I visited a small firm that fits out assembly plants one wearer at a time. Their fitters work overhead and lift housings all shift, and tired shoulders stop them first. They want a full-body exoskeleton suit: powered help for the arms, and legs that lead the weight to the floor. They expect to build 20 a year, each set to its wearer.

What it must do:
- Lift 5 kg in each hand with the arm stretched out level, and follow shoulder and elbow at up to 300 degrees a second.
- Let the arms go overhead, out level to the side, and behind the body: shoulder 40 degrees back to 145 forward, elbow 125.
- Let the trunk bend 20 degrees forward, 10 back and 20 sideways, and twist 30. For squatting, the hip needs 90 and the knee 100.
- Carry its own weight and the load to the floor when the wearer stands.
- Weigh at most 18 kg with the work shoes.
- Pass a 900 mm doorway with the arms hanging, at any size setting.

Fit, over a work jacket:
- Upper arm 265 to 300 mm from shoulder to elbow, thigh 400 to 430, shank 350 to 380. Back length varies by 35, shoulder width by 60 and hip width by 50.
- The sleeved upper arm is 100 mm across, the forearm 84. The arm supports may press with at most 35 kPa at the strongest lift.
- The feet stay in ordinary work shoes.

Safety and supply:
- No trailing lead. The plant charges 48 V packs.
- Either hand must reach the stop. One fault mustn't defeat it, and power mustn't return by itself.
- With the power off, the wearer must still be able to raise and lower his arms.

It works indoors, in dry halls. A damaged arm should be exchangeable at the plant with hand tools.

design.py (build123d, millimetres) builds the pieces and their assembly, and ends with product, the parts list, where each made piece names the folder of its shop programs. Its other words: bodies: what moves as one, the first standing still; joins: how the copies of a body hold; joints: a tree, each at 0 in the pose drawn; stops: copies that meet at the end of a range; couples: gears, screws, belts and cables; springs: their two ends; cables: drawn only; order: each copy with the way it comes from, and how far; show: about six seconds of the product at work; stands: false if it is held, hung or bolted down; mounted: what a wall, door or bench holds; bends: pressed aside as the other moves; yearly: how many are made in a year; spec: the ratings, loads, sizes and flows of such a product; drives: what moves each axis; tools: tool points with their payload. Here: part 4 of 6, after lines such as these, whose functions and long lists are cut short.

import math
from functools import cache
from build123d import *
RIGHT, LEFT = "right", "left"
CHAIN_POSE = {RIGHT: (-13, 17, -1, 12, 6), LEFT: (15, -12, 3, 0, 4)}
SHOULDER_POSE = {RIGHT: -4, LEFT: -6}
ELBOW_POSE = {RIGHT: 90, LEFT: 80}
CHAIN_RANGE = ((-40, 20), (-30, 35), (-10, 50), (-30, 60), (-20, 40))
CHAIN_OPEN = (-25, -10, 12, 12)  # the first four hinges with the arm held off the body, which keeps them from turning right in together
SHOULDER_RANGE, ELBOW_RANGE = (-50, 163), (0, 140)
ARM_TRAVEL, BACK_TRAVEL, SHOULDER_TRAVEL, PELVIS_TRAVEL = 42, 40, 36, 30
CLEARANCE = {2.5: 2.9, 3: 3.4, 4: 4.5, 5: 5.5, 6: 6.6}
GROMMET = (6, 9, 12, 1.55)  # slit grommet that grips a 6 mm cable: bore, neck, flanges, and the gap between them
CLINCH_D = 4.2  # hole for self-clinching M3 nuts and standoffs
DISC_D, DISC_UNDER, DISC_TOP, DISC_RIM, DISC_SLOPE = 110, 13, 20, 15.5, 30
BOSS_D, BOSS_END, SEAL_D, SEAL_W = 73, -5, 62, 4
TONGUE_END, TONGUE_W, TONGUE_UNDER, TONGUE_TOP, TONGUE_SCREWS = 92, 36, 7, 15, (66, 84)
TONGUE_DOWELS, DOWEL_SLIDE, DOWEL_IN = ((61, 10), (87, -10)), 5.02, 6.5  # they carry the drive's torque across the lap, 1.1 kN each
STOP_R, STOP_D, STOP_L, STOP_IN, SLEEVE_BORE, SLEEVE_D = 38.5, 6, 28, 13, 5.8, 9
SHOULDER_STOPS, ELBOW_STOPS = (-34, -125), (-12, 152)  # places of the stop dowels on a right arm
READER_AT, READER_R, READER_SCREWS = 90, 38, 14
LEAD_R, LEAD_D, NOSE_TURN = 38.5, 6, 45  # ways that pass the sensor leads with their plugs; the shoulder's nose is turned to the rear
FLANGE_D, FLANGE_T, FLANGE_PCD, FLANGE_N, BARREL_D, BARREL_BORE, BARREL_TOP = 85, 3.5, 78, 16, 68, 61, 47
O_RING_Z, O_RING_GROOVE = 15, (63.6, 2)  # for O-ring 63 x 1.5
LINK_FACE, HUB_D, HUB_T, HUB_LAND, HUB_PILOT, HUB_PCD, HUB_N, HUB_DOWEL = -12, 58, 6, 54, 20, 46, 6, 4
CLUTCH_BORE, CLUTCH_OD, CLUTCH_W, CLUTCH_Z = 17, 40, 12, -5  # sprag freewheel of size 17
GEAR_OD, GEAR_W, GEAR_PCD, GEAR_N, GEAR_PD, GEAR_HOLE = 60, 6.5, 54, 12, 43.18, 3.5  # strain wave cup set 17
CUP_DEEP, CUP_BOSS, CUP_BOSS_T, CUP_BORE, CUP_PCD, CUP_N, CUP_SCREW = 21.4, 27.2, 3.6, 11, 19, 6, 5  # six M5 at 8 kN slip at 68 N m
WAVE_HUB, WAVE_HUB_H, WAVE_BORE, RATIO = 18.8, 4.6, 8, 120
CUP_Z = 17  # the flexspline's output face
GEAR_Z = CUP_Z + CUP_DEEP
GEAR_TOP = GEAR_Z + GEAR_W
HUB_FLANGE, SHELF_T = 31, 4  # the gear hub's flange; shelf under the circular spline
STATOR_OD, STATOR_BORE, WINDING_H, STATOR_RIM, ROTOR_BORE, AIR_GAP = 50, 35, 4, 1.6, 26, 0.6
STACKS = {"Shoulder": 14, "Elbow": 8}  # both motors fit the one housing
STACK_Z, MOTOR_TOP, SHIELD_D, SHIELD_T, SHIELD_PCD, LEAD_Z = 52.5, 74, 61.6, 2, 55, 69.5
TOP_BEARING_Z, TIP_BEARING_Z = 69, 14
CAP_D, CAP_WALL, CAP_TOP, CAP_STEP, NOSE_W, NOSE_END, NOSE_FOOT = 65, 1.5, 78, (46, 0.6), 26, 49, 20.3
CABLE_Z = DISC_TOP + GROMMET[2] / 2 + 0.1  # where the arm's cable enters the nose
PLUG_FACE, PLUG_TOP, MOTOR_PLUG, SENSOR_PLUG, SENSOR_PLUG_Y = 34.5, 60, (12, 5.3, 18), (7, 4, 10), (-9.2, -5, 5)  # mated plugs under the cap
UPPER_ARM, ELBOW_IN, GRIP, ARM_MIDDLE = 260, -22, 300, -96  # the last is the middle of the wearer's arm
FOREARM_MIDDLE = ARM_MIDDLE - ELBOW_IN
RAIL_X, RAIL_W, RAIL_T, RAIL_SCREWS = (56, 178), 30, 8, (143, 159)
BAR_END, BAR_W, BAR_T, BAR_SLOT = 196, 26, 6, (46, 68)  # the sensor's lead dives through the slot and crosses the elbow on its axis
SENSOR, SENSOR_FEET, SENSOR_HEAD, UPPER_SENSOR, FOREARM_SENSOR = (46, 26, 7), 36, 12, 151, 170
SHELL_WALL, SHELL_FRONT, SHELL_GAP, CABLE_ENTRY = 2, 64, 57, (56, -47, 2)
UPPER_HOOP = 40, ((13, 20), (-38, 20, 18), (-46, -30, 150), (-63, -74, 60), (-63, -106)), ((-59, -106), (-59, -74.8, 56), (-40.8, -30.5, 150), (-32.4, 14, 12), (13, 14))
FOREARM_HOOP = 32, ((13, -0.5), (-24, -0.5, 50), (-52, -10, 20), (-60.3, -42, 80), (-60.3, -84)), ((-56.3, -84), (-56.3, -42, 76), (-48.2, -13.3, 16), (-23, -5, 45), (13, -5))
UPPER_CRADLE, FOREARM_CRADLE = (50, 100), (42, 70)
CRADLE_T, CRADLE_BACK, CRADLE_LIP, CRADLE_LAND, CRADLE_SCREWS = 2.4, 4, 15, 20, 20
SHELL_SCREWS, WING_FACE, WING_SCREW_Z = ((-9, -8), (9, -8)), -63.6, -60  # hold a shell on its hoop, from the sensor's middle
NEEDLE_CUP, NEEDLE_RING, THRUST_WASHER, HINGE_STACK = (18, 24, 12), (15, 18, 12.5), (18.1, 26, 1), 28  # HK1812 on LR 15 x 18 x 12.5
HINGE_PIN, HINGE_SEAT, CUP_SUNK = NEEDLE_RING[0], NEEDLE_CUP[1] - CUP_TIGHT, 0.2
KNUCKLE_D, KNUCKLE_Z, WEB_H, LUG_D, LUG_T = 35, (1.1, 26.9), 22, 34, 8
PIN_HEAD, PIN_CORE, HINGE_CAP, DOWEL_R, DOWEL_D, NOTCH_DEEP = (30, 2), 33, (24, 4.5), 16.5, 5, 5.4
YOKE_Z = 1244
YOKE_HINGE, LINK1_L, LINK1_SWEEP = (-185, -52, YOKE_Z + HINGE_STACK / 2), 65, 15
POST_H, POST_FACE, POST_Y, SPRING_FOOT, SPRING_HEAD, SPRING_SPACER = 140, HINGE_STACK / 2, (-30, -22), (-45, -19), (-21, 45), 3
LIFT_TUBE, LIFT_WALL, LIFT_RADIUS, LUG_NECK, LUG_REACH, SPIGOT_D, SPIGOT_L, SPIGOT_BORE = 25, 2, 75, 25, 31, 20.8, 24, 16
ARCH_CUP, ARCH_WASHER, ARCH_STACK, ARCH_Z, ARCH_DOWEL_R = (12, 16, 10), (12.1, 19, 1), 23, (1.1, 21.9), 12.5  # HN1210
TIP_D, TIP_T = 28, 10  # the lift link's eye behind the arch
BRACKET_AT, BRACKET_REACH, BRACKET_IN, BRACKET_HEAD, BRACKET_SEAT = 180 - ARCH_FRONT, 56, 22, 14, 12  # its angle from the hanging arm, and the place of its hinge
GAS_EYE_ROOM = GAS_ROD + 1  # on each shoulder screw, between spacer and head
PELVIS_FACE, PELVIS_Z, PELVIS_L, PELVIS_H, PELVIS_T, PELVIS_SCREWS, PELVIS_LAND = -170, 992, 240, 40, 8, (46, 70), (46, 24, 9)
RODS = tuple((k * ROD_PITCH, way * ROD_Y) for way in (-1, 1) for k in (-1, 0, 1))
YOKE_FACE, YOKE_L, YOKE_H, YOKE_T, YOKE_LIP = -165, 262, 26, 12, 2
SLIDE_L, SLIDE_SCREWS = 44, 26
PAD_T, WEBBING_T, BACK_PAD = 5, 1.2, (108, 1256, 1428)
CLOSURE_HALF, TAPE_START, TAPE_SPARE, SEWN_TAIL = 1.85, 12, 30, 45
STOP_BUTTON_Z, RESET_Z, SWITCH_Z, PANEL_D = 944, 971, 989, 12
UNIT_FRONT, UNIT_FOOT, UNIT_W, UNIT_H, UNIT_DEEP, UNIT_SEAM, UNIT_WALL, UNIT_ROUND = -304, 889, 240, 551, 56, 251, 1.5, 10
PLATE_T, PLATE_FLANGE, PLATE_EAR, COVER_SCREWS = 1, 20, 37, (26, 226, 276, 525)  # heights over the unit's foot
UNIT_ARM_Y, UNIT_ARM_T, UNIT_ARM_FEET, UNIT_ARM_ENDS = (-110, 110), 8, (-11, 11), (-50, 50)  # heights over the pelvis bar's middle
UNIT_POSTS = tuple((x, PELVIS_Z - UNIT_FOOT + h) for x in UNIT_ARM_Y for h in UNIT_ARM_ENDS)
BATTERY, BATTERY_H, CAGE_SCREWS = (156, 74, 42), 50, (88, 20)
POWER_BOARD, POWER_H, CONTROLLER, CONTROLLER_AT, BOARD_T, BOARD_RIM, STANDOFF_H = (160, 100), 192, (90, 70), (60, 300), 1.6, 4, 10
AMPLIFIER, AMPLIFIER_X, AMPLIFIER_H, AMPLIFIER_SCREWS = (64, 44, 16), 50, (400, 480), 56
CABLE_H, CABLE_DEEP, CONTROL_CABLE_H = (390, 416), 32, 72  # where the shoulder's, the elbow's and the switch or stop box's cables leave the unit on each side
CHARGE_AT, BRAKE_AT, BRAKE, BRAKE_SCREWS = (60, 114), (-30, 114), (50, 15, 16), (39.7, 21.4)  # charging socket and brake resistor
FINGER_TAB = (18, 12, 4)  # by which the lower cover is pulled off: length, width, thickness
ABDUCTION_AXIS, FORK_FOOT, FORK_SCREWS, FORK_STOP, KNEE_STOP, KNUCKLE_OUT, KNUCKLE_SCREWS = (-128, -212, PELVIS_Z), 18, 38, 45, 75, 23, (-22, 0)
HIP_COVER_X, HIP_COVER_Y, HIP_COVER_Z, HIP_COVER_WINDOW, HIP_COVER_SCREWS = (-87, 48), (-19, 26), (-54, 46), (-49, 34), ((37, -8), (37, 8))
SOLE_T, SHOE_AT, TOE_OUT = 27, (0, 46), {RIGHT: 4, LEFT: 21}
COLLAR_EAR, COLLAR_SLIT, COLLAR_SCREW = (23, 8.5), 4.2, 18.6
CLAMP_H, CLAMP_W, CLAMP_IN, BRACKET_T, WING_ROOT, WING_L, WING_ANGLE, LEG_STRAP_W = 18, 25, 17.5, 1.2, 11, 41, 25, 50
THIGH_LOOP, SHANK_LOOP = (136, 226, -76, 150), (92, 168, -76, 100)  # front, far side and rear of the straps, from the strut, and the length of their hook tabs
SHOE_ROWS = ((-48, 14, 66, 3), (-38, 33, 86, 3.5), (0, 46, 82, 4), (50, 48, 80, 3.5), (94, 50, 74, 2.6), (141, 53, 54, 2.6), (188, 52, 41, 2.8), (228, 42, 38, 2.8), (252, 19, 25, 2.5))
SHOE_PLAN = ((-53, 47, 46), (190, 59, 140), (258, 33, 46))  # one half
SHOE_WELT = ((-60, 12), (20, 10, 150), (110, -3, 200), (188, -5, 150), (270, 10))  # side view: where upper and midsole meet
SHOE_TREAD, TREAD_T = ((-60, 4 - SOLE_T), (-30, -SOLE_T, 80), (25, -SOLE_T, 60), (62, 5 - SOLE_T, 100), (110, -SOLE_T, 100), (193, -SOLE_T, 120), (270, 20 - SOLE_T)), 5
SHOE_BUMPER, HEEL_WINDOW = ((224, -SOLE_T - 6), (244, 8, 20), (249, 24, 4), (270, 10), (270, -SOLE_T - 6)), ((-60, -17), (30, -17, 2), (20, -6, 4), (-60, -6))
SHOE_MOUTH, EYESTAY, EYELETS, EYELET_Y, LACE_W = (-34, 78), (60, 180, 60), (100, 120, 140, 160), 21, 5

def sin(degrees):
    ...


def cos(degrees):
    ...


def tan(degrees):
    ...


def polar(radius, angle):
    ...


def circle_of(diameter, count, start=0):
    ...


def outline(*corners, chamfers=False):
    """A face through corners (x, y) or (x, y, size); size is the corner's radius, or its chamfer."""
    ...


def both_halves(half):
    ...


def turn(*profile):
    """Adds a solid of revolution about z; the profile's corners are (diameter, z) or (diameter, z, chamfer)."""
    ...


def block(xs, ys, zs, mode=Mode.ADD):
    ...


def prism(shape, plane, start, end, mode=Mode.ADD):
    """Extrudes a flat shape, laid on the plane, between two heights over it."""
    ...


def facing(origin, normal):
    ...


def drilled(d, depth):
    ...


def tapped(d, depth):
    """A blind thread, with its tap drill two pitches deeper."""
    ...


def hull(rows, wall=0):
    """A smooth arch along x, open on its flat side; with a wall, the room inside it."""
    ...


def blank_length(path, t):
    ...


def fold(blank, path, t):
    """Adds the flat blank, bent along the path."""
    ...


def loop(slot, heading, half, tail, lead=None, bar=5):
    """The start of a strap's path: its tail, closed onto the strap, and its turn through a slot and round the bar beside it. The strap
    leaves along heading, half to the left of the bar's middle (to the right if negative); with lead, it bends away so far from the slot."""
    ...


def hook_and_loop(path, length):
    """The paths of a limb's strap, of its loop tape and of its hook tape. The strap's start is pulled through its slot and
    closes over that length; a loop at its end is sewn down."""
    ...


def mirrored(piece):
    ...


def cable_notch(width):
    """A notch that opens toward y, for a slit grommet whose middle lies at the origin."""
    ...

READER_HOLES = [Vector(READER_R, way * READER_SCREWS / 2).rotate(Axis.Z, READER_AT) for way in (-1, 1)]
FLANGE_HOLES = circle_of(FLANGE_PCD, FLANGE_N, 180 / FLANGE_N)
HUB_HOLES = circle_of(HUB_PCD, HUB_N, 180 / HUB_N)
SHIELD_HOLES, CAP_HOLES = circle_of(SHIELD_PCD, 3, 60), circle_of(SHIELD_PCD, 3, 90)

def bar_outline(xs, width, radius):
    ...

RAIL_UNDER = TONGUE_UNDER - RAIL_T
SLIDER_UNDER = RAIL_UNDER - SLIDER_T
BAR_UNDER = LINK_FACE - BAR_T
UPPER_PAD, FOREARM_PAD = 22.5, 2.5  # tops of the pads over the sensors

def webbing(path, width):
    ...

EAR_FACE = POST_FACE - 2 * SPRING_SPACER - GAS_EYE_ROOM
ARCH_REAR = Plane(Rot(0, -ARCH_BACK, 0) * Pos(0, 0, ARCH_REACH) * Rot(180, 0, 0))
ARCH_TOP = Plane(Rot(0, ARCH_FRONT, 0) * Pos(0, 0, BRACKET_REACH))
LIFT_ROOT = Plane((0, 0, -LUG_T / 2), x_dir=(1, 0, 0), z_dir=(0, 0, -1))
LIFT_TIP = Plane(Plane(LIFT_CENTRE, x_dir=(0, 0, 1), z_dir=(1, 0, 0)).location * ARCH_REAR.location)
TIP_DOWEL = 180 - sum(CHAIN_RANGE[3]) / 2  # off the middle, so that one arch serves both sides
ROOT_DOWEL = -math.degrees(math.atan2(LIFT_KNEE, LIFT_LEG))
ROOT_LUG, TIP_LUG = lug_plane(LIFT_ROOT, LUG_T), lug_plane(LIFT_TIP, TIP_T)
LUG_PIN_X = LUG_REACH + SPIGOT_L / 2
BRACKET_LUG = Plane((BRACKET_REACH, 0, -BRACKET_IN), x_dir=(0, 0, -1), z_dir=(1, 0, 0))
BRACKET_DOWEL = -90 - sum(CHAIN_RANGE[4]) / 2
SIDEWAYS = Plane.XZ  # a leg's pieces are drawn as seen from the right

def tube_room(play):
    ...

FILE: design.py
@cache
def make_strap_collar():
    """A slit clamp; its y runs along the strut and its z points to the wearer's leg."""
    half, (reach, ear) = CLAMP_W / 2, COLLAR_EAR
    with BuildPart() as collar:
        prism(outline((-half, -half, 5), (half, -half, 1.5), (half, -ear, 2.2), (reach, -ear, 2), (reach, ear, 2), (half, ear, 2.2), (half, CLAMP_IN, 4), (-half, CLAMP_IN, 4)), Plane.XZ, -CLAMP_H / 2, CLAMP_H / 2)
        prism(tube_room(0.1), Plane.XZ, -CLAMP_H / 2, CLAMP_H / 2, Mode.SUBTRACT)
        block((0, reach), (-CLAMP_H / 2, CLAMP_H / 2), (-COLLAR_SLIT / 2, COLLAR_SLIT / 2), Mode.SUBTRACT)
        with Locations((0, 0, CLAMP_IN)):
            drilled(5, CLAMP_IN)
        with Locations(facing((COLLAR_SCREW, 0, -ear), (0, 0, -1))):
            drilled(CLEARANCE[4], ear)
            drilled(4, 2 * ear)
    return collar.part


WING_BASE = CLAMP_IN + BRACKET_T / 2
WING_TIP = (WING_ROOT + WING_L * cos(WING_ANGLE), WING_BASE + WING_L * sin(WING_ANGLE))
WING_PATH = ((-WING_TIP[0], WING_TIP[1]), (-WING_ROOT, WING_BASE, 8), (WING_ROOT, WING_BASE, 8), WING_TIP)
PAD_ROOT = (WING_ROOT - (BRACKET_T + PAD_T) / 2 * tan(WING_ANGLE / 2), WING_BASE + (BRACKET_T + PAD_T) / 2)
PAD_TIP = (PAD_ROOT[0] + (WING_L - 12) * cos(WING_ANGLE), PAD_ROOT[1] + (WING_L - 12) * sin(WING_ANGLE))
CUFF_PAD_PATH = ((-PAD_TIP[0], PAD_TIP[1]), (-PAD_ROOT[0], PAD_ROOT[1], PAD_T), (*PAD_ROOT, PAD_T), PAD_TIP)


def strap_bracket_blank():
    end, wide = blank_length(WING_PATH, BRACKET_T), LEG_STRAP_W / 2 + 5
    wing = ((0, wide, 3), (9, wide, 3), (WING_L - 3, CLAMP_H / 2 - 1, 3))
    with BuildSketch() as blank:
        add(outline(*both_halves((*wing, *[(end - s, y, r) for s, y, r in wing[::-1]]))))
        with Locations((6, 0), (end - 6, 0)):
            SlotOverall(LEG_STRAP_W + 4, 4, rotation=90, mode=Mode.SUBTRACT)
        with Locations((end / 2, 0)):
            Circle(CLEARANCE[5] / 2, mode=Mode.SUBTRACT)
    return blank.sketch


@cache
def make_strap_bracket():
    """Its z points to the wearer's leg."""
    with BuildPart() as bracket:
        fold(strap_bracket_blank(), WING_PATH, BRACKET_T)
    return bracket.part


def cuff_pad_blank():
    end = blank_length(CUFF_PAD_PATH, PAD_T)
    wing = ((0, LEG_STRAP_W / 2, 4), (WING_L - 16, CLAMP_H / 2 - 1, 3))
    with BuildSketch() as blank:
        add(outline(*both_halves((*wing, *[(end - s, y, r) for s, y, r in wing[::-1]]))))
        with Locations((end / 2, 0)):
            Circle(5, mode=Mode.SUBTRACT)  # the screw's head lies sunk in it
    return blank.sketch


@cache
def make_cuff_pad():
    with BuildPart() as pad:
        fold(cuff_pad_blank(), CUFF_PAD_PATH, PAD_T)
    return pad.part


def leg_strap_paths(front, far, rear, tail):
    slot = (WING_TIP[0] - 4.8 * cos(WING_ANGLE), WING_TIP[1] - 4.8 * sin(WING_ANGLE))  # pulled up against the bar
    start, finish = loop(slot, WING_ANGLE, CLOSURE_HALF, 20), loop((-slot[0], slot[1]), 180 - WING_ANGLE, -CLOSURE_HALF, 14, bar=2)
    meets = lambda corner, x: (x, corner[1] + abs(x - corner[0]) * tan(WING_ANGLE))
    return hook_and_loop((*start, (*meets(start[-1], front), 0.75 * (front - slot[0])), (front, far, 0.47 * (front - rear)), (rear, far, 0.47 * (front - rear)),
                          (*meets(finish[-1], rear), 16), *finish[::-1]), tail)


THIGH_STRAP_PATHS, SHANK_STRAP_PATHS = leg_strap_paths(*THIGH_LOOP), leg_strap_paths(*SHANK_LOOP)


@cache
def make_thigh_strap():
    return webbing(THIGH_STRAP_PATHS[0], LEG_STRAP_W)


@cache
def make_shank_strap():
    return webbing(SHANK_STRAP_PATHS[0], LEG_STRAP_W)


@cache
def make_right_hip_cover():
    (rear, front), (outer, inner), (low, top), wall = HIP_COVER_X, HIP_COVER_Y, HIP_COVER_Z, 1.6
    window = HIP_COVER_WINDOW
    with BuildPart() as cover:
        prism(outline((rear, low, 12), (front, low, 4), (front, top, 4), (rear, top, 12)), SIDEWAYS, -FORK_FOOT, -outer)
        fillet(cover.faces().sort_by(Axis.Y)[0].edges(), 3)
        prism(outline((rear + wall, low + wall, 10), (front - wall, low + wall, 2), (front - wall, top - wall, 2), (rear + wall, top - wall, 10)), SIDEWAYS, -inner, -outer - wall, Mode.SUBTRACT)
        prism(outline((window[0], -window[1], 20), (front + 1, -window[1]), (front + 1, window[1]), (window[0], window[1], 20)), SIDEWAYS, 7, 1 - outer, Mode.SUBTRACT)
        block((HIP_COVER_SCREWS[0][0] - 8, front), (FORK_FOOT - 3, FORK_FOOT), (low + 1, top - 1))
        with Locations([facing((x, FORK_FOOT - 3, z), (0, -1, 0)) for x, z in HIP_COVER_SCREWS]):
            drilled(CLEARANCE[4], 3)
    return cover.part


@cache
def make_left_hip_cover():
    return mirrored(make_right_hip_cover())


@cache
def last(proud):
    """The shoe's form, grown by so much."""
    ends = {0: -proud, len(SHOE_ROWS) - 1: proud}
    return hull([(x + ends.get(k, 0), -half - proud, half + proud, -8, top + proud, n) for k, (x, half, top, n) in enumerate(SHOE_ROWS)])


def sole_block():
    prism(outline(*both_halves(SHOE_PLAN)), Plane.XY, -SOLE_T - 1, SOLE_T + 3)


def under(line, lift=0):
    """All that lies under a line of the shoe's side view."""
    return outline(*[(x, z + lift, *r) for x, z, *r in line], (line[-1][0], -2 * SOLE_T), (line[0][0], -2 * SOLE_T))


def across_shoe(shape, mode):
    prism(shape, Plane.XZ, -70, 70, mode)


@cache
def make_shoe_upper():
    start, end, wide = EYESTAY
    with BuildPart() as overlays:  # heel counter, eyestay and toe cap stand proud
        across_shoe(outline((-60, -20), (48, -20), (20, 36, 40), (-60, 56)), Mode.ADD)
        across_shoe(outline((150, -20), (270, -20), (270, 50), (212, 50), (206, 22, 14), (170, 12, 20)), Mode.ADD)
        prism(bar_outline((start, end), wide, 18), Plane.XY, 30, 100)
        prism(bar_outline((start - 10, end - 14), wide - 34, 8), Plane.XY, 30, 100, Mode.SUBTRACT)
        add(last(0))
    with BuildPart() as upper:
        add(last(1.5))
        across_shoe(under(SHOE_WELT), Mode.SUBTRACT)
        add(overlays.part, mode=Mode.INTERSECT)
        add(last(-3), mode=Mode.SUBTRACT)
        prism(bar_outline(SHOE_MOUTH, 84, 34), Plane.XY, 44, 100, Mode.SUBTRACT)
        across_shoe(outline(*SHOE_BUMPER), Mode.SUBTRACT)
    return upper.part


@cache
def make_shoe_lace():
    with BuildSketch() as crossings:
        for near, far in zip(EYELETS, EYELETS[1:] + EYELETS[-1:]):
            for way in (-1, 1)[near == far:]:
                SlotCenterPoint(((near + far) / 2, 0), (far, way * EYELET_Y), LACE_W)
    with BuildPart() as lace:
        prism(crossings.sketch, Plane.XY, 30, 100)
        add(last(3.5), mode=Mode.INTERSECT)
        add(last(1.5), mode=Mode.SUBTRACT)
    return lace.part


@cache
def make_shoe_sole():
    with BuildPart() as sole:
        sole_block()
        across_shoe(under(SHOE_WELT), Mode.INTERSECT)
        across_shoe(under(SHOE_TREAD, TREAD_T), Mode.SUBTRACT)
        across_shoe(outline(*SHOE_BUMPER), Mode.SUBTRACT)
        prism(bar_outline((SHOE_MOUTH[0], EYESTAY[0] + 20), 82, 30), Plane.XY, -5, SOLE_T, Mode.SUBTRACT)  # the footbed
        across_shoe(outline(*HEEL_WINDOW), Mode.SUBTRACT)
    return sole.part


@cache
def make_shoe_cushion():
    with BuildPart() as cushion:  # it shows in a window round the heel
        prism(bar_outline((SHOE_PLAN[0][0] + 2, 100), 2 * SHOE_PLAN[0][1], 44), Plane.XY, -SOLE_T, 0)
        across_shoe(outline(*HEEL_WINDOW), Mode.INTERSECT)
    return cushion.part


@cache
def make_shoe_tread():
    with BuildPart() as tread:
        sole_block()
        across_shoe(under(SHOE_TREAD, TREAD_T) + outline(*SHOE_BUMPER), Mode.INTERSECT)
        across_shoe(under(SHOE_TREAD), Mode.SUBTRACT)
    return tread.part


# ================================================================ back unit
PLATE_HALF = UNIT_W / 2 - UNIT_WALL - 0.2 - PLATE_T / 2
PLATE_PATH = ((-PLATE_HALF, PLATE_EAR), (-PLATE_HALF, PLATE_T / 2, PLATE_T), (PLATE_HALF, PLATE_T / 2, PLATE_T), (PLATE_HALF, PLATE_EAR))
COVER_SCREW_Z = 12


def corners(size, x=0, h=0):
    return [(x + i * (size[0] / 2 - BOARD_RIM), -h + k * (size[1] / 2 - BOARD_RIM)) for i in (-1, 1) for k in (-1, 1)]


BOARD_PLACES = ((POWER_BOARD, 0, POWER_H), (CONTROLLER, -CONTROLLER_AT[0], CONTROLLER_AT[1]), (CONTROLLER, *CONTROLLER_AT))
AMPLIFIER_PLACES = [(way * AMPLIFIER_X, -h) for way in (-1, 1) for h in AMPLIFIER_H]
AMPLIFIER_HOLES = [(x + way * AMPLIFIER_SCREWS / 2, y) for x, y in AMPLIFIER_PLACES for way in (-1, 1)]
CAGE_HOLES = [(i * CAGE_SCREWS[0], k * CAGE_SCREWS[1] - BATTERY_H) for i in (-1, 1) for k in (-1, 1)]
BRAKE_HOLES = [(BRAKE_AT[0] + way * BRAKE_SCREWS[0] / 2, way * BRAKE_SCREWS[1] / 2 - BRAKE_AT[1]) for way in (-1, 1)]
CABLE_PLACES = [(way, h) for way in (-1, 1) for h in (*CABLE_H, CONTROL_CABLE_H)]
# vent slots behind the wearer's back: middle, height, length and the number above one another
PLATE_VENTS = ((0, 50, 150, 5), (56, 114, 80, 3), (0, 192, 136, 6), (0, 252, 206, 1), (60, 300, 70, 5), (-60, 300, 70, 5), (0, 356, 206, 2), (0, 440, 206, 2), (0, 523, 206, 3), (0, 400, 24, 3), (0, 480, 24, 3))
UNIT_REACH = PELVIS_FACE - PELVIS_T - UNIT_FRONT


def unit_arm_blank():
    (low, high), foot, end = UNIT_ARM_ENDS, PELVIS_H / 2 - 4, UNIT_REACH
    return outline((0, -foot), (14, -foot, 6), (end - 14, low - 4.5, 4), (end, low - 4.5), (end, low + 4.5), (end - 17, low + 4.5, 4), (15, -foot + 8, 4), (15, foot - 8, 4),
                   (end - 17, high - 4.5, 4), (end, high - 4.5), (end, high + 4.5), (end - 14, high + 4.5, 4), (14, foot, 6), (0, foot))


@cache
def make_unit_arm():
    """Two struts from the pelvis bar to the back unit; its x runs rearward and its y up."""
    with BuildPart() as arm:
        prism(unit_arm_blank(), Plane.XY, 0, UNIT_ARM_T)
        with Locations([facing((0, h, UNIT_ARM_T / 2), (-1, 0, 0)) for h in UNIT_ARM_FEET], [facing((UNIT_REACH, h, UNIT_ARM_T / 2), (1, 0, 0)) for h in UNIT_ARM_ENDS]):
            tapped(4, 10.1)
    return arm.part


def board_plate_blank():
    end, ear = blank_length(PLATE_PATH, PLATE_T), PLATE_EAR - PLATE_FLANGE
    with BuildSketch() as blank:
        add(Pos(0, -UNIT_H / 2) * bar_outline((ear, end - ear), UNIT_H - 2 * UNIT_WALL - 0.6, 2))
        for way, h in CABLE_PLACES:  # ears for the cables' grommets
            tip = Pos(end * (way > 0), -h) * Rot(0, 0, -90 * way)
            add(tip * outline((-10, -ear - 1), (10, -ear - 1), (10, 0, 2), (-10, 0, 2)))
            add(tip * Pos(0, CABLE_DEEP - PLATE_EAR) * cable_notch(GROMMET[1]), mode=Mode.SUBTRACT)
        with Locations((end / 2, 0)):
            with Locations([(x, -h) for x, h in UNIT_POSTS]):
                Circle(CLEARANCE[4] / 2, mode=Mode.SUBTRACT)
            for x, h, length, count in PLATE_VENTS:  # too narrow for a finger
                with Locations([(x, 14 * (k - (count - 1) / 2) - h) for k in range(count)]):
                    add(outline(*both_halves(((-length / 2, 5, 3), (length / 2, 5, 3))), chamfers=True), mode=Mode.SUBTRACT)
    return blank.sketch


@cache
def make_board_plate():
    with BuildPart() as plate:
        fold(board_plate_blank(), PLATE_PATH, PLATE_T)
        with Locations([(*p, PLATE_T) for p in AMPLIFIER_HOLES + CAGE_HOLES + BRAKE_HOLES + [c for place in BOARD_PLACES for c in corners(*place)]]):
            drilled(CLINCH_D, PLATE_T)
        with Locations([facing((way * (PLATE_HALF + PLATE_T / 2), -h, COVER_SCREW_Z), (way, 0, 0)) for way in (-1, 1) for h in COVER_SCREWS]):
            drilled(CLINCH_D, PLATE_T)
    return plate.part


def cover_shell(low, top):
    """The part between two heights of the box that covers the back unit."""
    for inset, mode in ((0, Mode.ADD), (UNIT_WALL, Mode.SUBTRACT)):
        box = Solid.make_box(UNIT_W - 2 * inset, UNIT_H - 2 * inset, UNIT_DEEP - inset, Plane((inset - UNIT_W / 2, inset - UNIT_H, 0)))
        add(box.fillet(UNIT_ROUND - inset, box.faces().sort_by(Axis.Z)[-1].edges()), mode=mode)
    block((-UNIT_W, UNIT_W), (-top, -low), (0, UNIT_DEEP), Mode.INTERSECT)
    with Locations([facing((way * UNIT_W / 2, -h, COVER_SCREW_Z), (way, 0, 0)) for way in (-1, 1) for h in COVER_SCREWS if low < h < top]):
        drilled(CLEARANCE[3], UNIT_WALL)
    for way, h in CABLE_PLACES:  # it slides on over the grommets, and shuts them in
        if low < h < top:
            prism(Pos(-h, CABLE_DEEP) * cable_notch(GROMMET[2] + 0.4).rotate(Axis.Z, 180), Plane.YZ, way * UNIT_W / 2, way * (UNIT_W / 2 - UNIT_WALL), Mode.SUBTRACT)


def cover_ribs(*heights):
    for h in heights:
        block((UNIT_ROUND - UNIT_W / 2, UNIT_W / 2 - UNIT_ROUND), (-h - 0.75, 0.75 - h), (UNIT_DEEP - 7, UNIT_DEEP - 1))


def cover_vents(h, count):
    for k in range(count):
        prism(Pos(0, -h - 9 * k) * bar_outline((-80, 80), 4, 1.9), Plane.XY, UNIT_DEEP - UNIT_WALL, UNIT_DEEP, Mode.SUBTRACT)


@cache
def make_lower_back_cover():
    with BuildPart() as cover:
        cover_shell(0, UNIT_SEAM - 0.2)
        cover_ribs(80, 160, UNIT_SEAM - 3)
        cover_vents(30, 4)
        with Locations((CHARGE_AT[0], -CHARGE_AT[1], UNIT_DEEP)):
            drilled(PANEL_D + 0.2, UNIT_WALL)
        long, wide, thick = FINGER_TAB
        for way in (-1, 1):
            prism(Pos(way * (UNIT_W / 2 - UNIT_ROUND - wide / 2), 0) * bar_outline((UNIT_DEEP - 1, UNIT_DEEP + long), wide, 1).rotate(Axis.Z, 90), Plane.XZ, UNIT_SEAM - 0.2 - thick, UNIT_SEAM - 0.2)
    return cover.part


@cache
def make_upper_back_cover():
    with BuildPart() as cover:
        cover_shell(UNIT_SEAM + 0.2, UNIT_H)
        cover_ribs(UNIT_SEAM + 3, 350, 450)
        cover_vents(480, 5)
    return cover.part

@cache
def make_battery():
    with BuildPart() as pack:
        prism(bar_outline((-BATTERY[0] / 2, BATTERY[0] / 2), BATTERY[1], 5), Plane.XY, 0, BATTERY[2])
    return pack.part


@cache
def make_battery_cage():
    long, wide, high = BATTERY
    with BuildPart() as cage:
        prism(bar_outline((-long / 2 - 2.3, long / 2 + 2.3), wide + 4.6, 7), Plane.XY, 0, high + 2)
        prism(bar_outline((-CAGE_SCREWS[0] - 5, CAGE_SCREWS[0] + 5), 2 * CAGE_SCREWS[1] + 12, 5), Plane.XY, 0, 3)
        prism(bar_outline((-long / 2 - 0.3, long / 2 + 0.3), wide + 0.6, 5), Plane.XY, 0, high, Mode.SUBTRACT)
        for x in (-50, 0, 50):
            prism(bar_outline((x - 20, x + 20), wide - 14, 4), Plane.XY, high, high + 2, Mode.SUBTRACT)
            prism(Pos(0, high / 2) * bar_outline((x - 20, x + 20), high - 14, 4), Plane.XZ, -wide, wide, Mode.SUBTRACT)
        prism(Pos(0, high / 2) * bar_outline((12 - wide / 2, wide / 2 - 12), high - 14, 4), Plane.YZ, -long, long, Mode.SUBTRACT)
        with Locations([(x, y + BATTERY_H, 3) for x, y in CAGE_HOLES]):
            drilled(CLEARANCE[3], 3)
    return cage.part


def bare_board(size):
    with BuildPart() as board:
        block((-size[0] / 2, size[0] / 2), (-size[1] / 2, size[1] / 2), (0, BOARD_T))
        with Locations(corners(size)):
            Hole(1.6)
    return board.part


@cache
def make_power_board():
    return bare_board(POWER_BOARD)


@cache
def make_arm_controller():
    return bare_board(CONTROLLER)


@cache
def make_amplifier():
    long, wide, high = AMPLIFIER
    with BuildPart() as amplifier:
        prism(bar_outline((-long / 2, long / 2), wide, 3), Plane.XY, 0, 3)
        block((8 - long / 2, long / 2 - 8), (-wide / 2, wide / 2), (3, high - 6))
        for way in (-1, 1):  # keyed plugs for supply and bus, and for motor and sensors
            block((-18, 18), (way * (wide / 2 - 9), way * wide / 2), (3, high))
        with Locations([(way * AMPLIFIER_SCREWS / 2, 0) for way in (-1, 1)]):
            Hole(CLEARANCE[3] / 2)
    return amplifier.part


@cache
def make_clinch_nut():
    with BuildPart() as nut:
        turn((3, -0.9), (CLINCH_D, -0.9), (CLINCH_D, 0), (6.3, 0), (6.3, 1.5), (3, 1.5))
    return nut.part


@cache
def make_main_switch():
    with BuildPart() as switch:
        turn((0, -18), (10, -18), (10, -11), (PANEL_D, -11), (PANEL_D, 0), (14, 0), (14, 1.5, 0.8), (9, 1.5), (9, 3, 0.5), (0, 3))
    return switch.part


@cache
def make_charging_socket():
    with BuildPart() as socket:
        turn((0, -18), (10, -18), (10, -11), (PANEL_D, -11), (PANEL_D, 0), (15, 0), (15, 2, 0.5), (8, 2), (8, -6), (0, -6))
    return socket.part


@cache
def make_brake_resistor():
    long, wide, high = BRAKE
    with BuildPart() as resistor:
        prism(bar_outline((-wide / 2, wide / 2), high, 2).translate((0, high / 2)), Plane.YZ, -long / 2, long / 2)
        for way in (-1, 1):
            block((way * (BRAKE_SCREWS[0] / 2 - 5), way * long / 2), (0, way * (BRAKE_SCREWS[1] / 2 + 4)), (0, 2))
        with Locations([(way * BRAKE_SCREWS[0] / 2, way * BRAKE_SCREWS[1] / 2) for way in (-1, 1)]):
            Hole(CLEARANCE[3] / 2)
    return resistor.part


@cache
def make_stop_button_body():
    with BuildPart() as body:
        turn((0, -12), (16, -12), (16, 0), (20, 0), (20, 5, 0.5), (0, 5))
        block((-7, 7), (-3, 3), (-28, -12))  # contacts and their tabs
        block((-5.5, 5.5), (-5.5, 5.5), (-23, -12))
    return body.part


@cache
def make_stop_button_head():
    with BuildPart() as head:
        turn((0, 5), (13, 5), (13, 13), (30, 17), (30, 27, 3), (0, 27))
    return head.part


# ================================================================ where each piece sits, and how it gets there
places, bodies, joins, joints, stops, couples, drives, tools, cables, springs, bends = {}, {"pelvis": []}, [], [], [], [], [], [], [], [], []
spring_lengths = {}
FLIP, HERE = Rot(180, 0, 0), Location()
TURNED_ROUND = ("Swing link", "Hip fork", "Hip clevis", "Heel fork")  # these serve the left side when turned end for end
TURNED_OVER = ("Tip lug",)  # and this one when turned over


def numbers(vector):
    return [round(v, 6) + 0.0 for v in vector]


def spots(points, z, turned=HERE):
    return [Pos(p[0], p[1], z) * turned for p in points]


class Bench:
    """A run of assembly steps. Places are given for the right side, and a bench of the left side mirrors them."""

    def __init__(self, name, side=RIGHT):
        self.name, self.side, self.steps = name, side, []
        self.hand = 1 if side == RIGHT else -1

    def aside(self, name):
        return Bench(f"{self.name} {name}", self.side)

    def point(self, frame, *xyz):
        p = (frame * Pos(*xyz)).position if xyz else frame.position
        return Vector(p.X, self.hand * p.Y, p.Z)

    def way(self, frame, *xyz):
        return (self.point(frame, *xyz) - self.point(frame)).normalized()

    def place(self, frame):
        return Plane(self.point(frame), self.way(frame, 1, 0, 0), self.way(frame, 0, 0, 1)).location

    def fit(self, name, frame, body):
        name = name.replace("Right", self.side.title())
        turned = Rot(180 * (name in TURNED_OVER), 0, 180 * (name in TURNED_ROUND)) if self.side == LEFT else HERE
        places.setdefault(name, []).append(self.place(frame) * turned)
        bodies.setdefault(body, []).append(f"{name}-{len(places[name])}")
        return bodies[body][-1]

    def step(self, copies, frame=None, way=(0, 0, 1), travel=30, **more):
        comes = {"from": numbers(self.way(frame, *way)), "travel": travel} if self.steps and frame and not more else {}
        self.steps.append({"put": list(copies), **comes, **more})

    def put(self, name, frame, body, way=(0, 0, 1), travel=30, held=None, **more):
        """Puts one copy in, from a direction of its own; held is (copy, join)."""
        copy = self.fit(name, frame, body)
        self.step([copy], frame, way, travel, **more)
        if held:
            joins.append([copy, *held])
        return copy

    def put_all(self, name, frame, at, body, travel=30, held=None, way=(0, 0, 1)):
        copies = [self.fit(name, frame * spot, body) for spot in at]
        self.step(copies, frame * at[0], way, travel)
        joins.extend([copy, *held] for copy in copies if held)
        return copies

    def screws(self, kind, d, length, frame, at, body):
        return self.put_all(f"{kind} screw M{d}x{length}", frame, at, body, length + 2)

    def unit(self, frame, parts, way=(0, 0, 1), travel=30):
        """Puts in the parts of one bought unit, each (name, body)."""
        copies = [self.fit(name, frame, body) for name, body in parts]
        self.step(copies, frame, way, travel)
        return copies

    def take(self, group, frame=None, way=(0, 0, 1), travel=30):
        """Puts in what another bench has built."""
        self.steps.append({"group": group.name, "steps": group.steps})
        first = len(self.steps) == 1
        self.steps.append({"put": ["@" + group.name], **({} if first else {"from": numbers(self.way(frame, *way)), "travel": travel})})

    def hinge(self, name, on, moves, frame, limits=None, pose=0, between=None, **more):
        joints.append({"name": name, "type": "hinge", "on": on, "moves": moves, "at": numbers(self.point(frame)), "axis": numbers(self.hand * self.way(frame, 0, 0, 1)), **more})
        if limits:
            joints[-1]["range"] = [round(q - pose, 2) for q in limits]
        stops.extend({"joint": name, "at": q, "between": between} for q in joints[-1].get("range", ()) if between)

    def slide(self, name, on, moves, frame, way, travel, slotted, tapped_piece, ends, **more):
        """A size that is set by hand; ends are the clamp screws that stop it in their slot."""
        limits = list(travel) if isinstance(travel, tuple) else [0, travel]
        joints.append({"name": name, "type": "slide", "on": on, "moves": moves, "at": numbers(self.point(frame)), "axis": numbers(self.way(frame, *way)),
                       "range": limits, "holds_by": [slotted, tapped_piece], **more})
        stops.extend({"joint": name, "at": q, "between": [screw, slotted]} for q, screw in zip(limits, ends))

    def through(self, body, frame, *stations):
        """Points of a cable, each (point, direction)."""
        return [[body, numbers(self.point(frame, *p)), numbers(self.way(frame, *d))] for p, d in stations]


def cable(d, *runs_of_points, finish="black rubber"):
    cables.append({"d": d, "finish": finish, "through": [p for run in runs_of_points for p in run]})


def build_drive(name, side, frame, case, output, stop_angles, nose, hub_turn):
    """One drive; nose turns its gear housing, and hub_turn its output. Returns its bench, its stator and rotor, and the function that adds its last steps."""
    hand, spins, kind = Bench(name, side).hand, f"{name} rotor", name.split()[1].title()
    bench, base = Bench(name + " drive"), Bench(name, side).place(frame)
    upper, out = base * Rot(0, 0, hand * nose), base * Rot(0, 0, hand * hub_turn)

    shaft_group = bench.aside("rotor")
    shaft = shaft_group.put("Rotor shaft", upper, spins)
    rotor = shaft_group.put(f"{kind} motor rotor", upper * Pos(0, 0, STACK_Z), spins, held=(shaft, "glue"))
    wave = shaft_group.put("Wave generator", upper * Pos(0, 0, GEAR_Z), spins, (0, 0, -1))
    shaft_group.put("Rotor clip", upper * Pos(0, 0, GEAR_Z - 0.72), spins, (-1, 0, 0), 12, held=(shaft, "snap"))
    for angle in (0, -90):
        shaft_group.put("Set screw M3x5", upper * Rot(0, 0, angle) * Pos(WAVE_BORE / 2 - 0.01 + 5, 0, GEAR_TOP + WAVE_HUB_H / 2) * Rot(0, 90, 0), spins, travel=7)
    inner, outer = shaft_group.unit(upper * Pos(0, 0, TOP_BEARING_Z), (("Rotor bearing inner ring", spins), ("Rotor bearing outer ring", case)), travel=8)
    joins.append([inner, shaft, "press"])
    tip = shaft_group.unit(upper * Pos(0, 0, TIP_BEARING_Z), (("Tip bearing inner ring", spins), ("Tip bearing outer ring", output)), (0, 0, -1), 8)
    joins.append([tip[0], shaft, "press"])

    motor = bench.aside("motor")
    housing = motor.put("Motor housing", upper, case)
    motor.put("Motor lead grommet", upper * Pos(STATOR_OD / 2, 0, LEAD_Z) * Rot(0, 90, 0), case, travel=8, held=(housing, "glue"))
    stator = motor.unit(upper * Pos(0, 0, STACK_Z), [(f"{kind} motor {part}", case) for part in ("stator", "windings", "Hall board")])[0]
    joins.append([stator, housing, "glue"])
    shield = motor.put("End shield", upper, case, travel=10)
    motor.screws("Sunk", 2.5, 8, upper, spots(SHIELD_HOLES, MOTOR_TOP + SHIELD_T), case)
    motor.take(shaft_group, upper, (0, 0, -1), 30)
    joins.append([outer, shield, "glue"])
    motor.put("Circular spline", upper * Pos(0, 0, GEAR_Z), case, (0, 0, -1), 25)
    gear_housing = motor.put("Gear housing", upper, case, (0, 0, -1), 30)
    motor.screws("Cap", 3, 16, upper, spots(circle_of(GEAR_PCD, GEAR_N), GEAR_Z - SHELF_T, FLIP), case)
    motor.put("Gear O-ring", upper * Pos(0, 0, O_RING_Z), case, in_place="opened")

    hub_group = bench.aside("hub")
    hub = hub_group.put("Output hub", out, output)
    hub_group.put("Encoder ring", out * Pos(0, 0, LINK_FACE + 0.5), output, travel=28, held=(hub, "glue"))
    hub_group.put("Dowel 4x12", out * Pos(HUB_PCD / 2, 0, LINK_FACE - 6), output, (0, 0, -1), 8, held=(hub, "press"))

    # The freewheel locks in the lifting direction, and lets the arm run ahead of the motor. Seen from outside, the hubs of the right elbow and the left shoulder turn
    # anticlockwise in their drives to lift, so its arrow lies up there, and down in the other two. To come down, the arm turns the gear back, which takes under 10 N m with the
    # motor off. Both rings are listed as one body, locked
    anticlockwise = (side == RIGHT) == (kind == "Elbow")
    clutch_group = bench.aside("freewheel")
    gear_hub = clutch_group.put("Gear hub", out, output)
    clutch = clutch_group.unit(out * (Pos(0, 0, CLUTCH_Z) if anticlockwise else Pos(0, 0, CLUTCH_Z + CLUTCH_W) * FLIP),
                               (("Freewheel inner ring", output), ("Freewheel outer ring", output)), (0, 0, -1 if anticlockwise else 1), 14)
    joins.extend(([clutch[0], gear_hub, "press"], [clutch[1], hub, "press"]))

    disc = bench.put("Drive disc", base, case)
    bench.unit(base, (("Output bearing outer ring", case), ("Output bearing inner ring", output)), travel=22)
    bench.put("Output seal", base * Pos(0, 0, BOSS_END), case, (0, 0, -1), 6, held=(disc, "press"))
    bench.take(hub_group, base, (0, 0, -1), 22)
    bench.put("Lock ring", out, output, travel=14)
    reader = base * Rot(0, 0, READER_AT)
    bench.put("Encoder reader", reader, case, (0, 0, -1), 14)
    bench.screws("Sunk", 2.5, 10, base, spots([(p.X, p.Y) for p in READER_HOLES], BOSS_END - 6, FLIP), case)
    for angle in stop_angles:
        at = base * Pos(*polar(STOP_R, hand * angle), BOSS_END + STOP_IN - STOP_L)
        dowel = bench.put("Stop dowel 6x28", at, case, (0, 0, -1), STOP_IN + 3, held=(disc, "press"))
        bench.put("Stop sleeve", at, case, (0, 0, -1), 12, held=(dowel, "press"))
    lap = TONGUE_UNDER + DOWEL_IN - 12 if kind == "Shoulder" else TONGUE_TOP - DOWEL_IN
    bench.put_all("Dowel 5x12", base, spots(TONGUE_DOWELS, lap), case, 8, (disc, "press"), (0, 0, -1 if kind == "Shoulder" else 1))
    bench.take(clutch_group, base, travel=25)  # pressed by its outer ring, which the gear hub's flange leaves free
    flexspline = bench.put("Flexspline", out * Pos(0, 0, GEAR_Z), output, travel=6)
    bench.screws("Cap", CUP_SCREW, 10, out, spots(circle_of(CUP_PCD, CUP_N), CUP_Z + CUP_BOSS_T), output)
    bench.take(motor, base, travel=40)
    bench.screws("Cap", 3, 8, upper, spots(FLANGE_HOLES, DISC_TOP + FLANGE_T), case)
    holder = bench.put("Plug holder", upper, case, (1, 0, 0), 10, held=(housing, "glue"))
    bench.put("Motor plug", upper * Pos(PLUG_FACE, 0, PLUG_TOP), case, (1, 0, 0), 10, held=(holder, "glue"))
    for y in SENSOR_PLUG_Y:
        bench.put("Sensor plug", upper * Pos(PLUG_FACE, y, PLUG_TOP), case, (1, 0, 0), 10, held=(holder, "glue"))

    def close(on):
        """The last steps, on the arm's bench, when the force sensor's lead has been plugged in."""
        last = Bench(bench.name)
        last.steps = on.steps
        last.put("Sensor lead grommet", upper * Pos(LEAD_R, 0, BOSS_END), case, (0, 0, -1), 32, held=(disc, "glue"))
        cap = last.aside("cap")
        cap.put("Motor cap", upper, case)
        cap.put("Cable grommet", upper * Pos(NOSE_END, 0, CABLE_Z) * Rot(0, 90, 0), case, (1, 0, 0), 14)
        last.take(cap, upper, travel=58)
        last.screws("Sunk", 2.5, 10, upper, spots(CAP_HOLES, CAP_TOP), case)

    Bench(name, side).hinge(spins, case, spins, frame * Pos(0, 0, STACK_Z))
    couples.append({"follows": spins, "drive": name, "ratio": RATIO if "shoulder" in name else -RATIO, "between": [wave, flexspline], "unit": True})
    winding = STACK_Z + STACKS[kind] + 3
    middle = PLUG_FACE + MOTOR_PLUG[0] / 2
    cable(2.5, bench.through(case, upper, ((21, 0, winding), (1, 0, (LEAD_Z - winding) / 2)), ((25, 0, LEAD_Z), (1, 0, 0)), ((31, 0, LEAD_Z), (1, 0, 0)), ((middle, 0, PLUG_TOP), (0, 0, -1))))
    cable(1.6, bench.through(case, upper, ((NOSE_END - 2, 0, CABLE_Z), (-1, 0, 0.2)), ((middle, 0, CABLE_Z + 8), (0, 0, 1)), ((middle, 0, PLUG_TOP - MOTOR_PLUG[2]), (0, 0, 1))))
    rounds = [((*polar(46, a), -8.5), (*polar(1, a - 90), 0)) for a in range(60, hand * nose + 24, -30)]
    cable(1.6, bench.through(case, base, ((*polar(40, 76), -8.5), (*polar(1, 0), 0)), *rounds), up_the_lead_hole(bench, case, upper, SENSOR_PLUG_Y[2]))
    return bench, [stator, rotor], close


def up_the_lead_hole(bench, case, frame, plug):
    y, up = math.copysign(0.9, plug), (0, 0, 1)
    return bench.through(case, frame, ((LEAD_R, y, BOSS_END), up), ((LEAD_R, y, DISC_TOP + FLANGE_T), up), ((PLUG_FACE + SENSOR_PLUG[0] / 2, plug, PLUG_TOP - SENSOR_PLUG[2]), up))


def sensor_on(bench, frame, x, face, under, body):
    bench.put("Force sensor", frame * Pos(x, 0, face), body, travel=5)
    bench.screws("Sunk", 4, face - under + 6, frame, spots([(x + way * SENSOR_FEET / 2, 0) for way in (-1, 1)], under, FLIP), body)


def strap_on(bench, limb, frame, holder, body):
    """A limb's strap, sewn round one bar of its holder, and the tapes by which it closes."""
    strap = bench.put(f"{limb} strap", frame, body, in_place="threaded", held=(holder, "tie"))
    for kind in ("loop", "hook"):
        bench.put(f"{limb} {kind} tape", frame, body, in_place="threaded", held=(strap, "sew"))


def hoop_on(bench, limb, section, frame, x, body):
    seat, thick = section[1][0][1], section[1][0][1] - section[2][-1][1]
    bench.put(f"{limb} hoop", frame * Pos(x, 0) * Rot(0, 0, 90), body, travel=110)
    bench.screws("Sunk", 4, 2 * math.floor(thick / 2 + 3), frame, spots([(x + way * SENSOR_HEAD / 2, 0) for way in (-1, 1)], seat), body)


def shell_on(bench, limb, section, frame, x, top, body):
    bench.put(f"Right {limb.lower()} shell", frame, body, travel=170 if limb == "Upper arm" else 100)
    bench.screws("Sunk", 3, 2 * math.floor((top - section[2][-1][1]) / 2), frame, spots([(x + along, y) for along, y in SHELL_SCREWS], top), body)


def cradle_on(bench, limb, section, radius, frame, x, body):
    """The padded cradle at a hoop's end. Returns what the strap needs."""
    inner, end = section[2][0]
    middle = frame * Pos(x, inner + CRADLE_BACK + PAD_T + radius, end + CRADLE_LAND / 2) * Rot(0, 0, 90)
    holder = bench.put(f"{limb} cradle", middle, body, (1, 0, 0), 20)
    bench.screws("Sunk", 4, 8, middle, [Pos(-radius - PAD_T, way * CRADLE_SCREWS / 2) * Rot(0, 90, 0) for way in (-1, 1)], body)
    bench.put(f"{limb} pad", middle, body, (1, 0, 0), 20, held=(holder, "glue"))
    return limb, middle, holder, body


def off_the_body(side, moving=None):
    """The chain's other hinges, as a wearer holds his arm to move it past chest and hip."""
    return {f"{side} chain {k + 1}": angle - CHAIN_POSE[side][k] for k, angle in enumerate(CHAIN_OPEN) if k != moving and angle != CHAIN_POSE[side][k]}


def build_arm(side, bracket, bracket_body):
    """Both drives and both links of an arm, to be screwed to its bracket."""
    bench, upper_body, slider_body, fore_body = Bench(f"{side} arm", side), f"{side} upper arm", f"{side} arm slider", f"{side} forearm"
    shoulder_turn = SHOULDER_POSE[side] - BRACKET_AT
    upper = bracket * Rot(0, 0, shoulder_turn)
    elbow = upper * Pos(UPPER_ARM, 0, ELBOW_IN) * Rot(0, 0, 180)
    fore = elbow * Rot(0, 0, 180 + ELBOW_POSE[side])

    shoulder_drive, shoulder_motor, close_shoulder = build_drive(f"{side} shoulder", side, upper, upper_body, bracket_body, SHOULDER_STOPS, -NOSE_TURN, -shoulder_turn)
    bench.take(shoulder_drive)
    rail_group = bench.aside("rail")
    rail = rail_group.put("Arm rail", upper, upper_body)
    sensor_on(rail_group, upper, UPPER_SENSOR, TONGUE_UNDER, RAIL_UNDER, upper_body)
    bench.take(rail_group, upper, (0, 0, -1), 20)
    bench.screws("Sunk", 5, 16, upper, spots([(x, 0) for x in TONGUE_SCREWS], RAIL_UNDER, FLIP), upper_body)
    close_shoulder(bench)
    hoop_on(bench, "Upper arm", UPPER_HOOP, upper, UPPER_SENSOR, upper_body)
    upper_strap = cradle_on(bench, "Upper arm", UPPER_HOOP, UPPER_CRADLE[0], upper, UPPER_SENSOR, upper_body)
    shell_on(bench, "Upper arm", UPPER_HOOP, upper, UPPER_SENSOR, UPPER_PAD, upper_body)

    lower = bench.aside("elbow")
    elbow_drive, elbow_motor, close_elbow = build_drive(f"{side} elbow", side, elbow, slider_body, fore_body, ELBOW_STOPS, 0, 180 + ELBOW_POSE[side])
    lower.take(elbow_drive)
    slider = lower.put("Arm slider", upper, slider_body, (0, 0, 1), 30)
    lower.screws("Sunk", 5, 12, upper, spots([(UPPER_ARM - x, 0) for x in TONGUE_SCREWS], RAIL_UNDER), slider_body)
    bar_group = lower.aside("forearm")
    bar = bar_group.put("Forearm bar", fore, fore_body)
    sensor_on(bar_group, fore, FOREARM_SENSOR, LINK_FACE, BAR_UNDER, fore_body)
    hoop_on(bar_group, "Forearm", FOREARM_HOOP, fore, FOREARM_SENSOR, fore_body)
    fore_strap = cradle_on(bar_group, "Forearm", FOREARM_HOOP, FOREARM_CRADLE[0], fore, FOREARM_SENSOR, fore_body)
    shell_on(bar_group, "Forearm", FOREARM_HOOP, fore, FOREARM_SENSOR, FOREARM_PAD, fore_body)
    bar_group.screws("Sunk", 3, 6, fore, [Pos(FOREARM_SENSOR, WING_FACE, WING_SCREW_Z) * Rot(90, 0, 0)], fore_body)
    lower.take(bar_group, fore, (0, 0, -1), 32)
    lower.screws("Sunk", 4, 12, fore, spots(HUB_HOLES, BAR_UNDER, FLIP), fore_body)
    lower.put("Lead clip", fore * Pos(0, 0, LINK_FACE - 4) * Rot(0, 0, -55) * FLIP, fore_body, travel=8, held=(next(c for c in bodies[fore_body] if c.startswith("Output hub")), "glue"))
    close_elbow(lower)
    bench.take(lower, upper, (1, 0, 0), 120)
    clamps = bench.screws("Button", 5, 12, upper, spots([(x, 0) for x in RAIL_SCREWS], SLIDER_UNDER, FLIP), upper_body)

    strap_on(bench, *upper_strap)
    strap_on(bench, *fore_strap)

    bench.hinge(f"{side} shoulder", bracket_body, upper_body, upper, SHOULDER_RANGE, SHOULDER_POSE[side], after=off_the_body(side))
    bench.slide(f"{side} arm length", upper_body, slider_body, upper * Pos(RAIL_SCREWS[0], 0, RAIL_UNDER), (1, 0, 0), ARM_TRAVEL, slider, rail, clamps[::-1])
    bench.hinge(f"{side} elbow", slider_body, fore_body, elbow, ELBOW_RANGE, ELBOW_POSE[side], after=off_the_body(side))
    # 0.42 and 0.25 N m all day at the motors, through 120 to 1 at 70 %. The gear bears 39 N m on average and 54 at peak; the amplifiers limit the peaks.
    drives.append({"joint": f"{side} shoulder", "by": shoulder_motor, "rated": 35, "peak": 40, "speed": 300, "brake": False})
    drives.append({"joint": f"{side} elbow", "by": elbow_motor, "rated": 21, "peak": 24, "speed": 300, "brake": False})
    tools.append({"on": bar, "at": numbers(bench.point(fore, GRIP, 0, FOREARM_MIDDLE)), "payload_kg": 5})

    nose = upper * Rot(0, 0, -NOSE_TURN)
    plug, on_bar, under = SENSOR_PLUG_Y[1] * bench.hand, LINK_FACE + 1.5, BAR_UNDER - 1.2
    cable(1.6, bench.through(upper_body, upper, ((UPPER_SENSOR - SENSOR[0] / 2, -4, 10), (-1, -0.3, 0)), ((100, -21, 4), (-1, -0.3, -0.4)), ((50, -36, -8.5), (-1, -0.1, 0))), up_the_lead_hole(bench, upper_body, nose, plug))
    cable(1.6, bench.through(fore_body, fore, ((FOREARM_SENSOR - SENSOR[0] / 2, 0, -8.5), (-1, 0, 0)), ((BAR_SLOT[1], 0, on_bar), (-1, 0, 0)), ((BAR_SLOT[0], 0, under), (-1, 0, 0)),
                             ((22, -7, under), (-1, 0, 0)), ((0, 0, under), (*polar(1, 125), 0))),
          bench.through(slider_body, elbow, ((20, 5, under - 1), (1, 0, 0)), ((LEAD_R - 8, 0, under - 1), (1, 0, 0))), up_the_lead_hole(bench, slider_body, elbow, plug))
    into = ((NOSE_END + 6, 0, CABLE_Z), (-1, 0, 0))
    ends = (bench.through(upper_body, nose, into),
            bench.through(upper_body, upper, (CABLE_ENTRY, (0.6, 0.8, 0)), ((92, -29, 2), (1, 0.1, 0)), ((UPPER_SENSOR - 10, -26, 7), (1, 0, 0.1)), ((RAIL_X[1], -14, 10), (1, 0.7, 0)))
            + bench.through(slider_body, elbow, (into[0], (-1, -0.2, -0.15))))
    return bench, ends


def bearings_in(bench, boss, frame, boss_body, lug_body):
    """The two needle bearings of a chain's hinge, their inner rings and the spacer between these."""
    ends = (frame, frame * Pos(0, 0, HINGE_STACK) * FLIP)
    for end in ends:
        bench.put("Hinge bearing outer ring", end * Pos(0, 0, KNUCKLE_Z[0] + CUP_SUNK), boss_body, (0, 0, -1), 14, held=(boss, "press"))
    bench.put("Hinge spacer", frame * Pos(0, 0, NEEDLE_RING[2]), lug_body, travel=16)
    for end in ends:
        bench.put("Hinge bearing inner ring", end, lug_body, (0, 0, -1), 14)
        bench.put("Thrust washer", end * Pos(0, 0, 0.05), lug_body, (0, 0, -1), 3)


def dowel_in(bench, lug, frame, angle, body, radius=DOWEL_R):
    return bench.put("Stop dowel 5x14", frame * Pos(*polar(radius, angle), -LUG_T), body, travel=9, held=(lug, "press"))


def pin_together(bench, frame, group, lug_body, boss_is_new, pin_from_behind=False):
    """Adds a link to the chain, with its pin, cap and screw."""
    way = (0, 0, 1 if boss_is_new else -1)
    bench.take(group, frame, way, 8)
    pin_way = {"path": [numbers(bench.way(frame, 0, 0, 1) * 38), [-60, 0, 0]]} if pin_from_behind else {}
    bench.put("Hinge pin", frame, lug_body, travel=38, **pin_way)
    bench.put("Hinge cap", frame * Pos(0, 0, -LUG_T) * FLIP, lug_body, travel=5)
    bench.screws("Sunk", 6, 16, frame, [Pos(0, 0, -LUG_T - HINGE_CAP[1]) * FLIP], lug_body)


def cap_on(bench, frame, screw, body):
    """Closes one of the arch's hinges."""
    bench.put("Arch washer", frame * Pos(0, 0, ARCH_Z[1] + 0.05), body, travel=3)
    bench.put("Hinge cap", frame * Pos(0, 0, ARCH_STACK), body, travel=5)
    bench.screws("Sunk", 6, screw, frame, [Pos(0, 0, ARCH_STACK + HINGE_CAP[1])], body)


def build_shoulder(trunk, side, yoke):
    """The five hinges from the yoke to the shoulder drive, and the arm on them."""
    bench, q = Bench(f"{side} chain", side), CHAIN_POSE[side]
    bench.steps = trunk.steps
    slide_body, swing_body, post_body, lift_body, arch_body, bracket_body = [f"{side} {n}" for n in ("yoke slide", "swing link", "post", "lift link", "arch", "bracket")]
    first = Pos(YOKE_HINGE) * FLIP
    swing = Pos(YOKE_HINGE) * Rot(0, 0, q[0] - LINK1_SWEEP)
    post = swing * Pos(0, -LINK1_L, LUG_T) * Rot(0, 0, LINK1_SWEEP + q[1])
    lift = post * Pos(POST_FACE + LUG_T / 2, 0, POST_H) * Rot(-q[2], 0, 0) * Plane((0, 0, 0), (0, 0, 1), (1, 0, 0)).location
    third, fourth = lift * LIFT_ROOT.location, lift * LIFT_TIP.location
    arch = fourth * Rot(0, 0, -q[3]) * ARCH_REAR.location.inverse()
    fifth = arch * ARCH_TOP.location * Rot(0, 0, 90 + q[4])
    bracket = fifth * BRACKET_LUG.location.inverse()

    group = bench.aside("slide")
    slide = group.put("Yoke slide", first, slide_body)
    bearings_in(group, slide, first, slide_body, swing_body)
    swing_group = bench.aside("swing link")
    link = swing_group.put("Swing link", swing, swing_body)
    second = swing * Pos(0, -LINK1_L, LUG_T)
    dowels = [dowel_in(swing_group, link, swing * FLIP, 90, swing_body), dowel_in(swing_group, link, second, 90, swing_body)]
    pin_together(group, first, swing_group, swing_body, False)
    bench.take(group, first, (-1, 0, 0), 10)
    on_yoke = [Pos(YOKE_FACE + YOKE_T, YOKE_HINGE[1] + way * SLIDE_SCREWS / 2, YOKE_Z) * Rot(0, 90, 0) for way in (1, -1)]
    clamps = bench.screws("Button", 5, 20, HERE, on_yoke, slide_body)
    # The spine's rods bend with it, and so their tips stay clear of this hinge's lower end.
    lower = {copy.rsplit("-", 1)[0]: copy for copy in bodies[slide_body] + bodies[swing_body]}
    bends.extend([f"Spine rod-{k + 1}", lower[name]] for k, (_, y) in enumerate(RODS) if (y > 0) == (side == LEFT)
                 for name in ("Yoke slide", "Hinge pin", "Thrust washer", "Hinge bearing outer ring", "Hinge bearing inner ring"))
    bench.slide(f"{side} shoulder width", "yoke", slide_body, Pos(YOKE_FACE, YOKE_HINGE[1], YOKE_Z), (0, -1, 0), SHOULDER_TRAVEL, yoke, slide, clamps)

    group = bench.aside("post")
    post_copy = group.put("Right post", post, post_body)
    bearings_in(group, post_copy, post, post_body, swing_body)
    bearings_in(group, post_copy, third, post_body, lift_body)
    pin_together(bench, post, group, swing_body, True, pin_from_behind=True)

    group = bench.aside("lift link")
    tube = group.put("Right lift link", lift, lift_body)
    for name, lug, hinge, angle, radius in (("Root lug", ROOT_LUG, third, ROOT_DOWEL, DOWEL_R), ("Tip lug", TIP_LUG, fourth, TIP_DOWEL, ARCH_DOWEL_R)):
        copy = group.put(name, lift * lug.location, lift_body, (-1, 0, 0), SPIGOT_L + 2, held=(tube, "glue"))
        group.put("Lug pin", lift * lug.location * Pos(LUG_PIN_X, -SPIGOT_L / 2) * Rot(-90, 0, 0), lift_body, travel=LIFT_TUBE + 2, held=(copy, "press"))
        dowels.append(dowel_in(group, copy, hinge, angle, lift_body, radius))
    group.put("Arch pin", fourth, lift_body, travel=TIP_T + 2, held=(copy, "press"))
    group.put("Large washer M6", fourth * Pos(0, 0, -TIP_T) * FLIP, lift_body, travel=5)
    group.screws("Button", 6, 12, fourth, [Pos(0, 0, -TIP_T - 1.6) * FLIP], lift_body)
    pin_together(bench, third, group, lift_body, False)

    group = bench.aside("arch")
    arch_copy = group.put("Shoulder arch", arch, arch_body)
    for end in [hinge * turned for hinge in (fourth, fifth) for turned in (HERE, Pos(0, 0, ARCH_STACK) * FLIP)]:
        group.put("Arch bearing", end * Pos(0, 0, ARCH_Z[0] + CUP_SUNK), arch_body, (0, 0, -1), 12, held=(arch_copy, "press"))
    bench.put("Arch washer", fourth * Pos(0, 0, 0.05), lift_body, travel=ARCH_STACK + 2)
    bench.take(group, fourth, travel=ARCH_STACK + 2)
    cap_on(bench, fourth, 16, lift_body)

    arm, cable_ends = build_arm(side, bracket, bracket_body)
    group = bench.aside("bracket")
    dowels.append(dowel_in(group, group.put("Drive bracket", bracket, bracket_body), fifth, BRACKET_DOWEL, bracket_body, ARCH_DOWEL_R))
    arm.take(group, bracket, (0, 0, -1), 12)
    arm.screws("Sunk", 4, 14, bracket, spots(HUB_HOLES, LINK_FACE - LUG_T, FLIP), bracket_body)
    arm.put("Arch washer", fifth * Pos(0, 0, 0.05), bracket_body, travel=8)
    bench.take(arm, fifth, (0, 0, -1), 8)
    bench.put("Bracket pin", fifth, bracket_body, travel=38)
    cap_on(bench, fifth, 50, bracket_body)  # the whole arm comes off by this one screw and the plugs under its caps

    chain = (slide_body, swing_body, post_body, lift_body, arch_body, bracket_body)
    for k, (frame, boss) in enumerate(((swing, slide), (post, post_copy), (third, post_copy), (fourth * FLIP, arch_copy), (fifth, arch_copy))):
        bench.hinge(f"{side} chain {k + 1}", chain[k], chain[k + 1], frame, CHAIN_RANGE[k], q[k], [dowels[k], boss], holds_by="load", after=off_the_body(side, k))

    foot, head = post * Pos(EAR_FACE, *SPRING_FOOT) * Rot(0, 90, 0), lift * Pos(*SPRING_HEAD, -LUG_T / 2) * FLIP
    low, high = [(at * Pos(0, 0, SPRING_SPACER + GAS_EYE_ROOM / 2)).position for at in (foot, head)]
    spring = Plane(high, low - high, Plane(foot).z_dir).location
    bench.put("Spring spacer", foot, post_body, travel=20)
    bench.put("Spring spacer", head, lift_body, travel=20)
    spring_lengths[side] = (high - low).length
    copy = bench.fit("Right gas spring", spring, post_body)
    bench.step([copy], post, (0, -1, 0), 30)
    bench.put("Shoulder screw", foot, post_body, travel=22)
    bench.put("Shoulder screw", head, lift_body, travel=22)
    springs.append({"copy": copy, "from": [lift_body, numbers(bench.point(Pos(high)))], "to": [post_body, numbers(bench.point(Pos(low)))]})
    return cable_ends
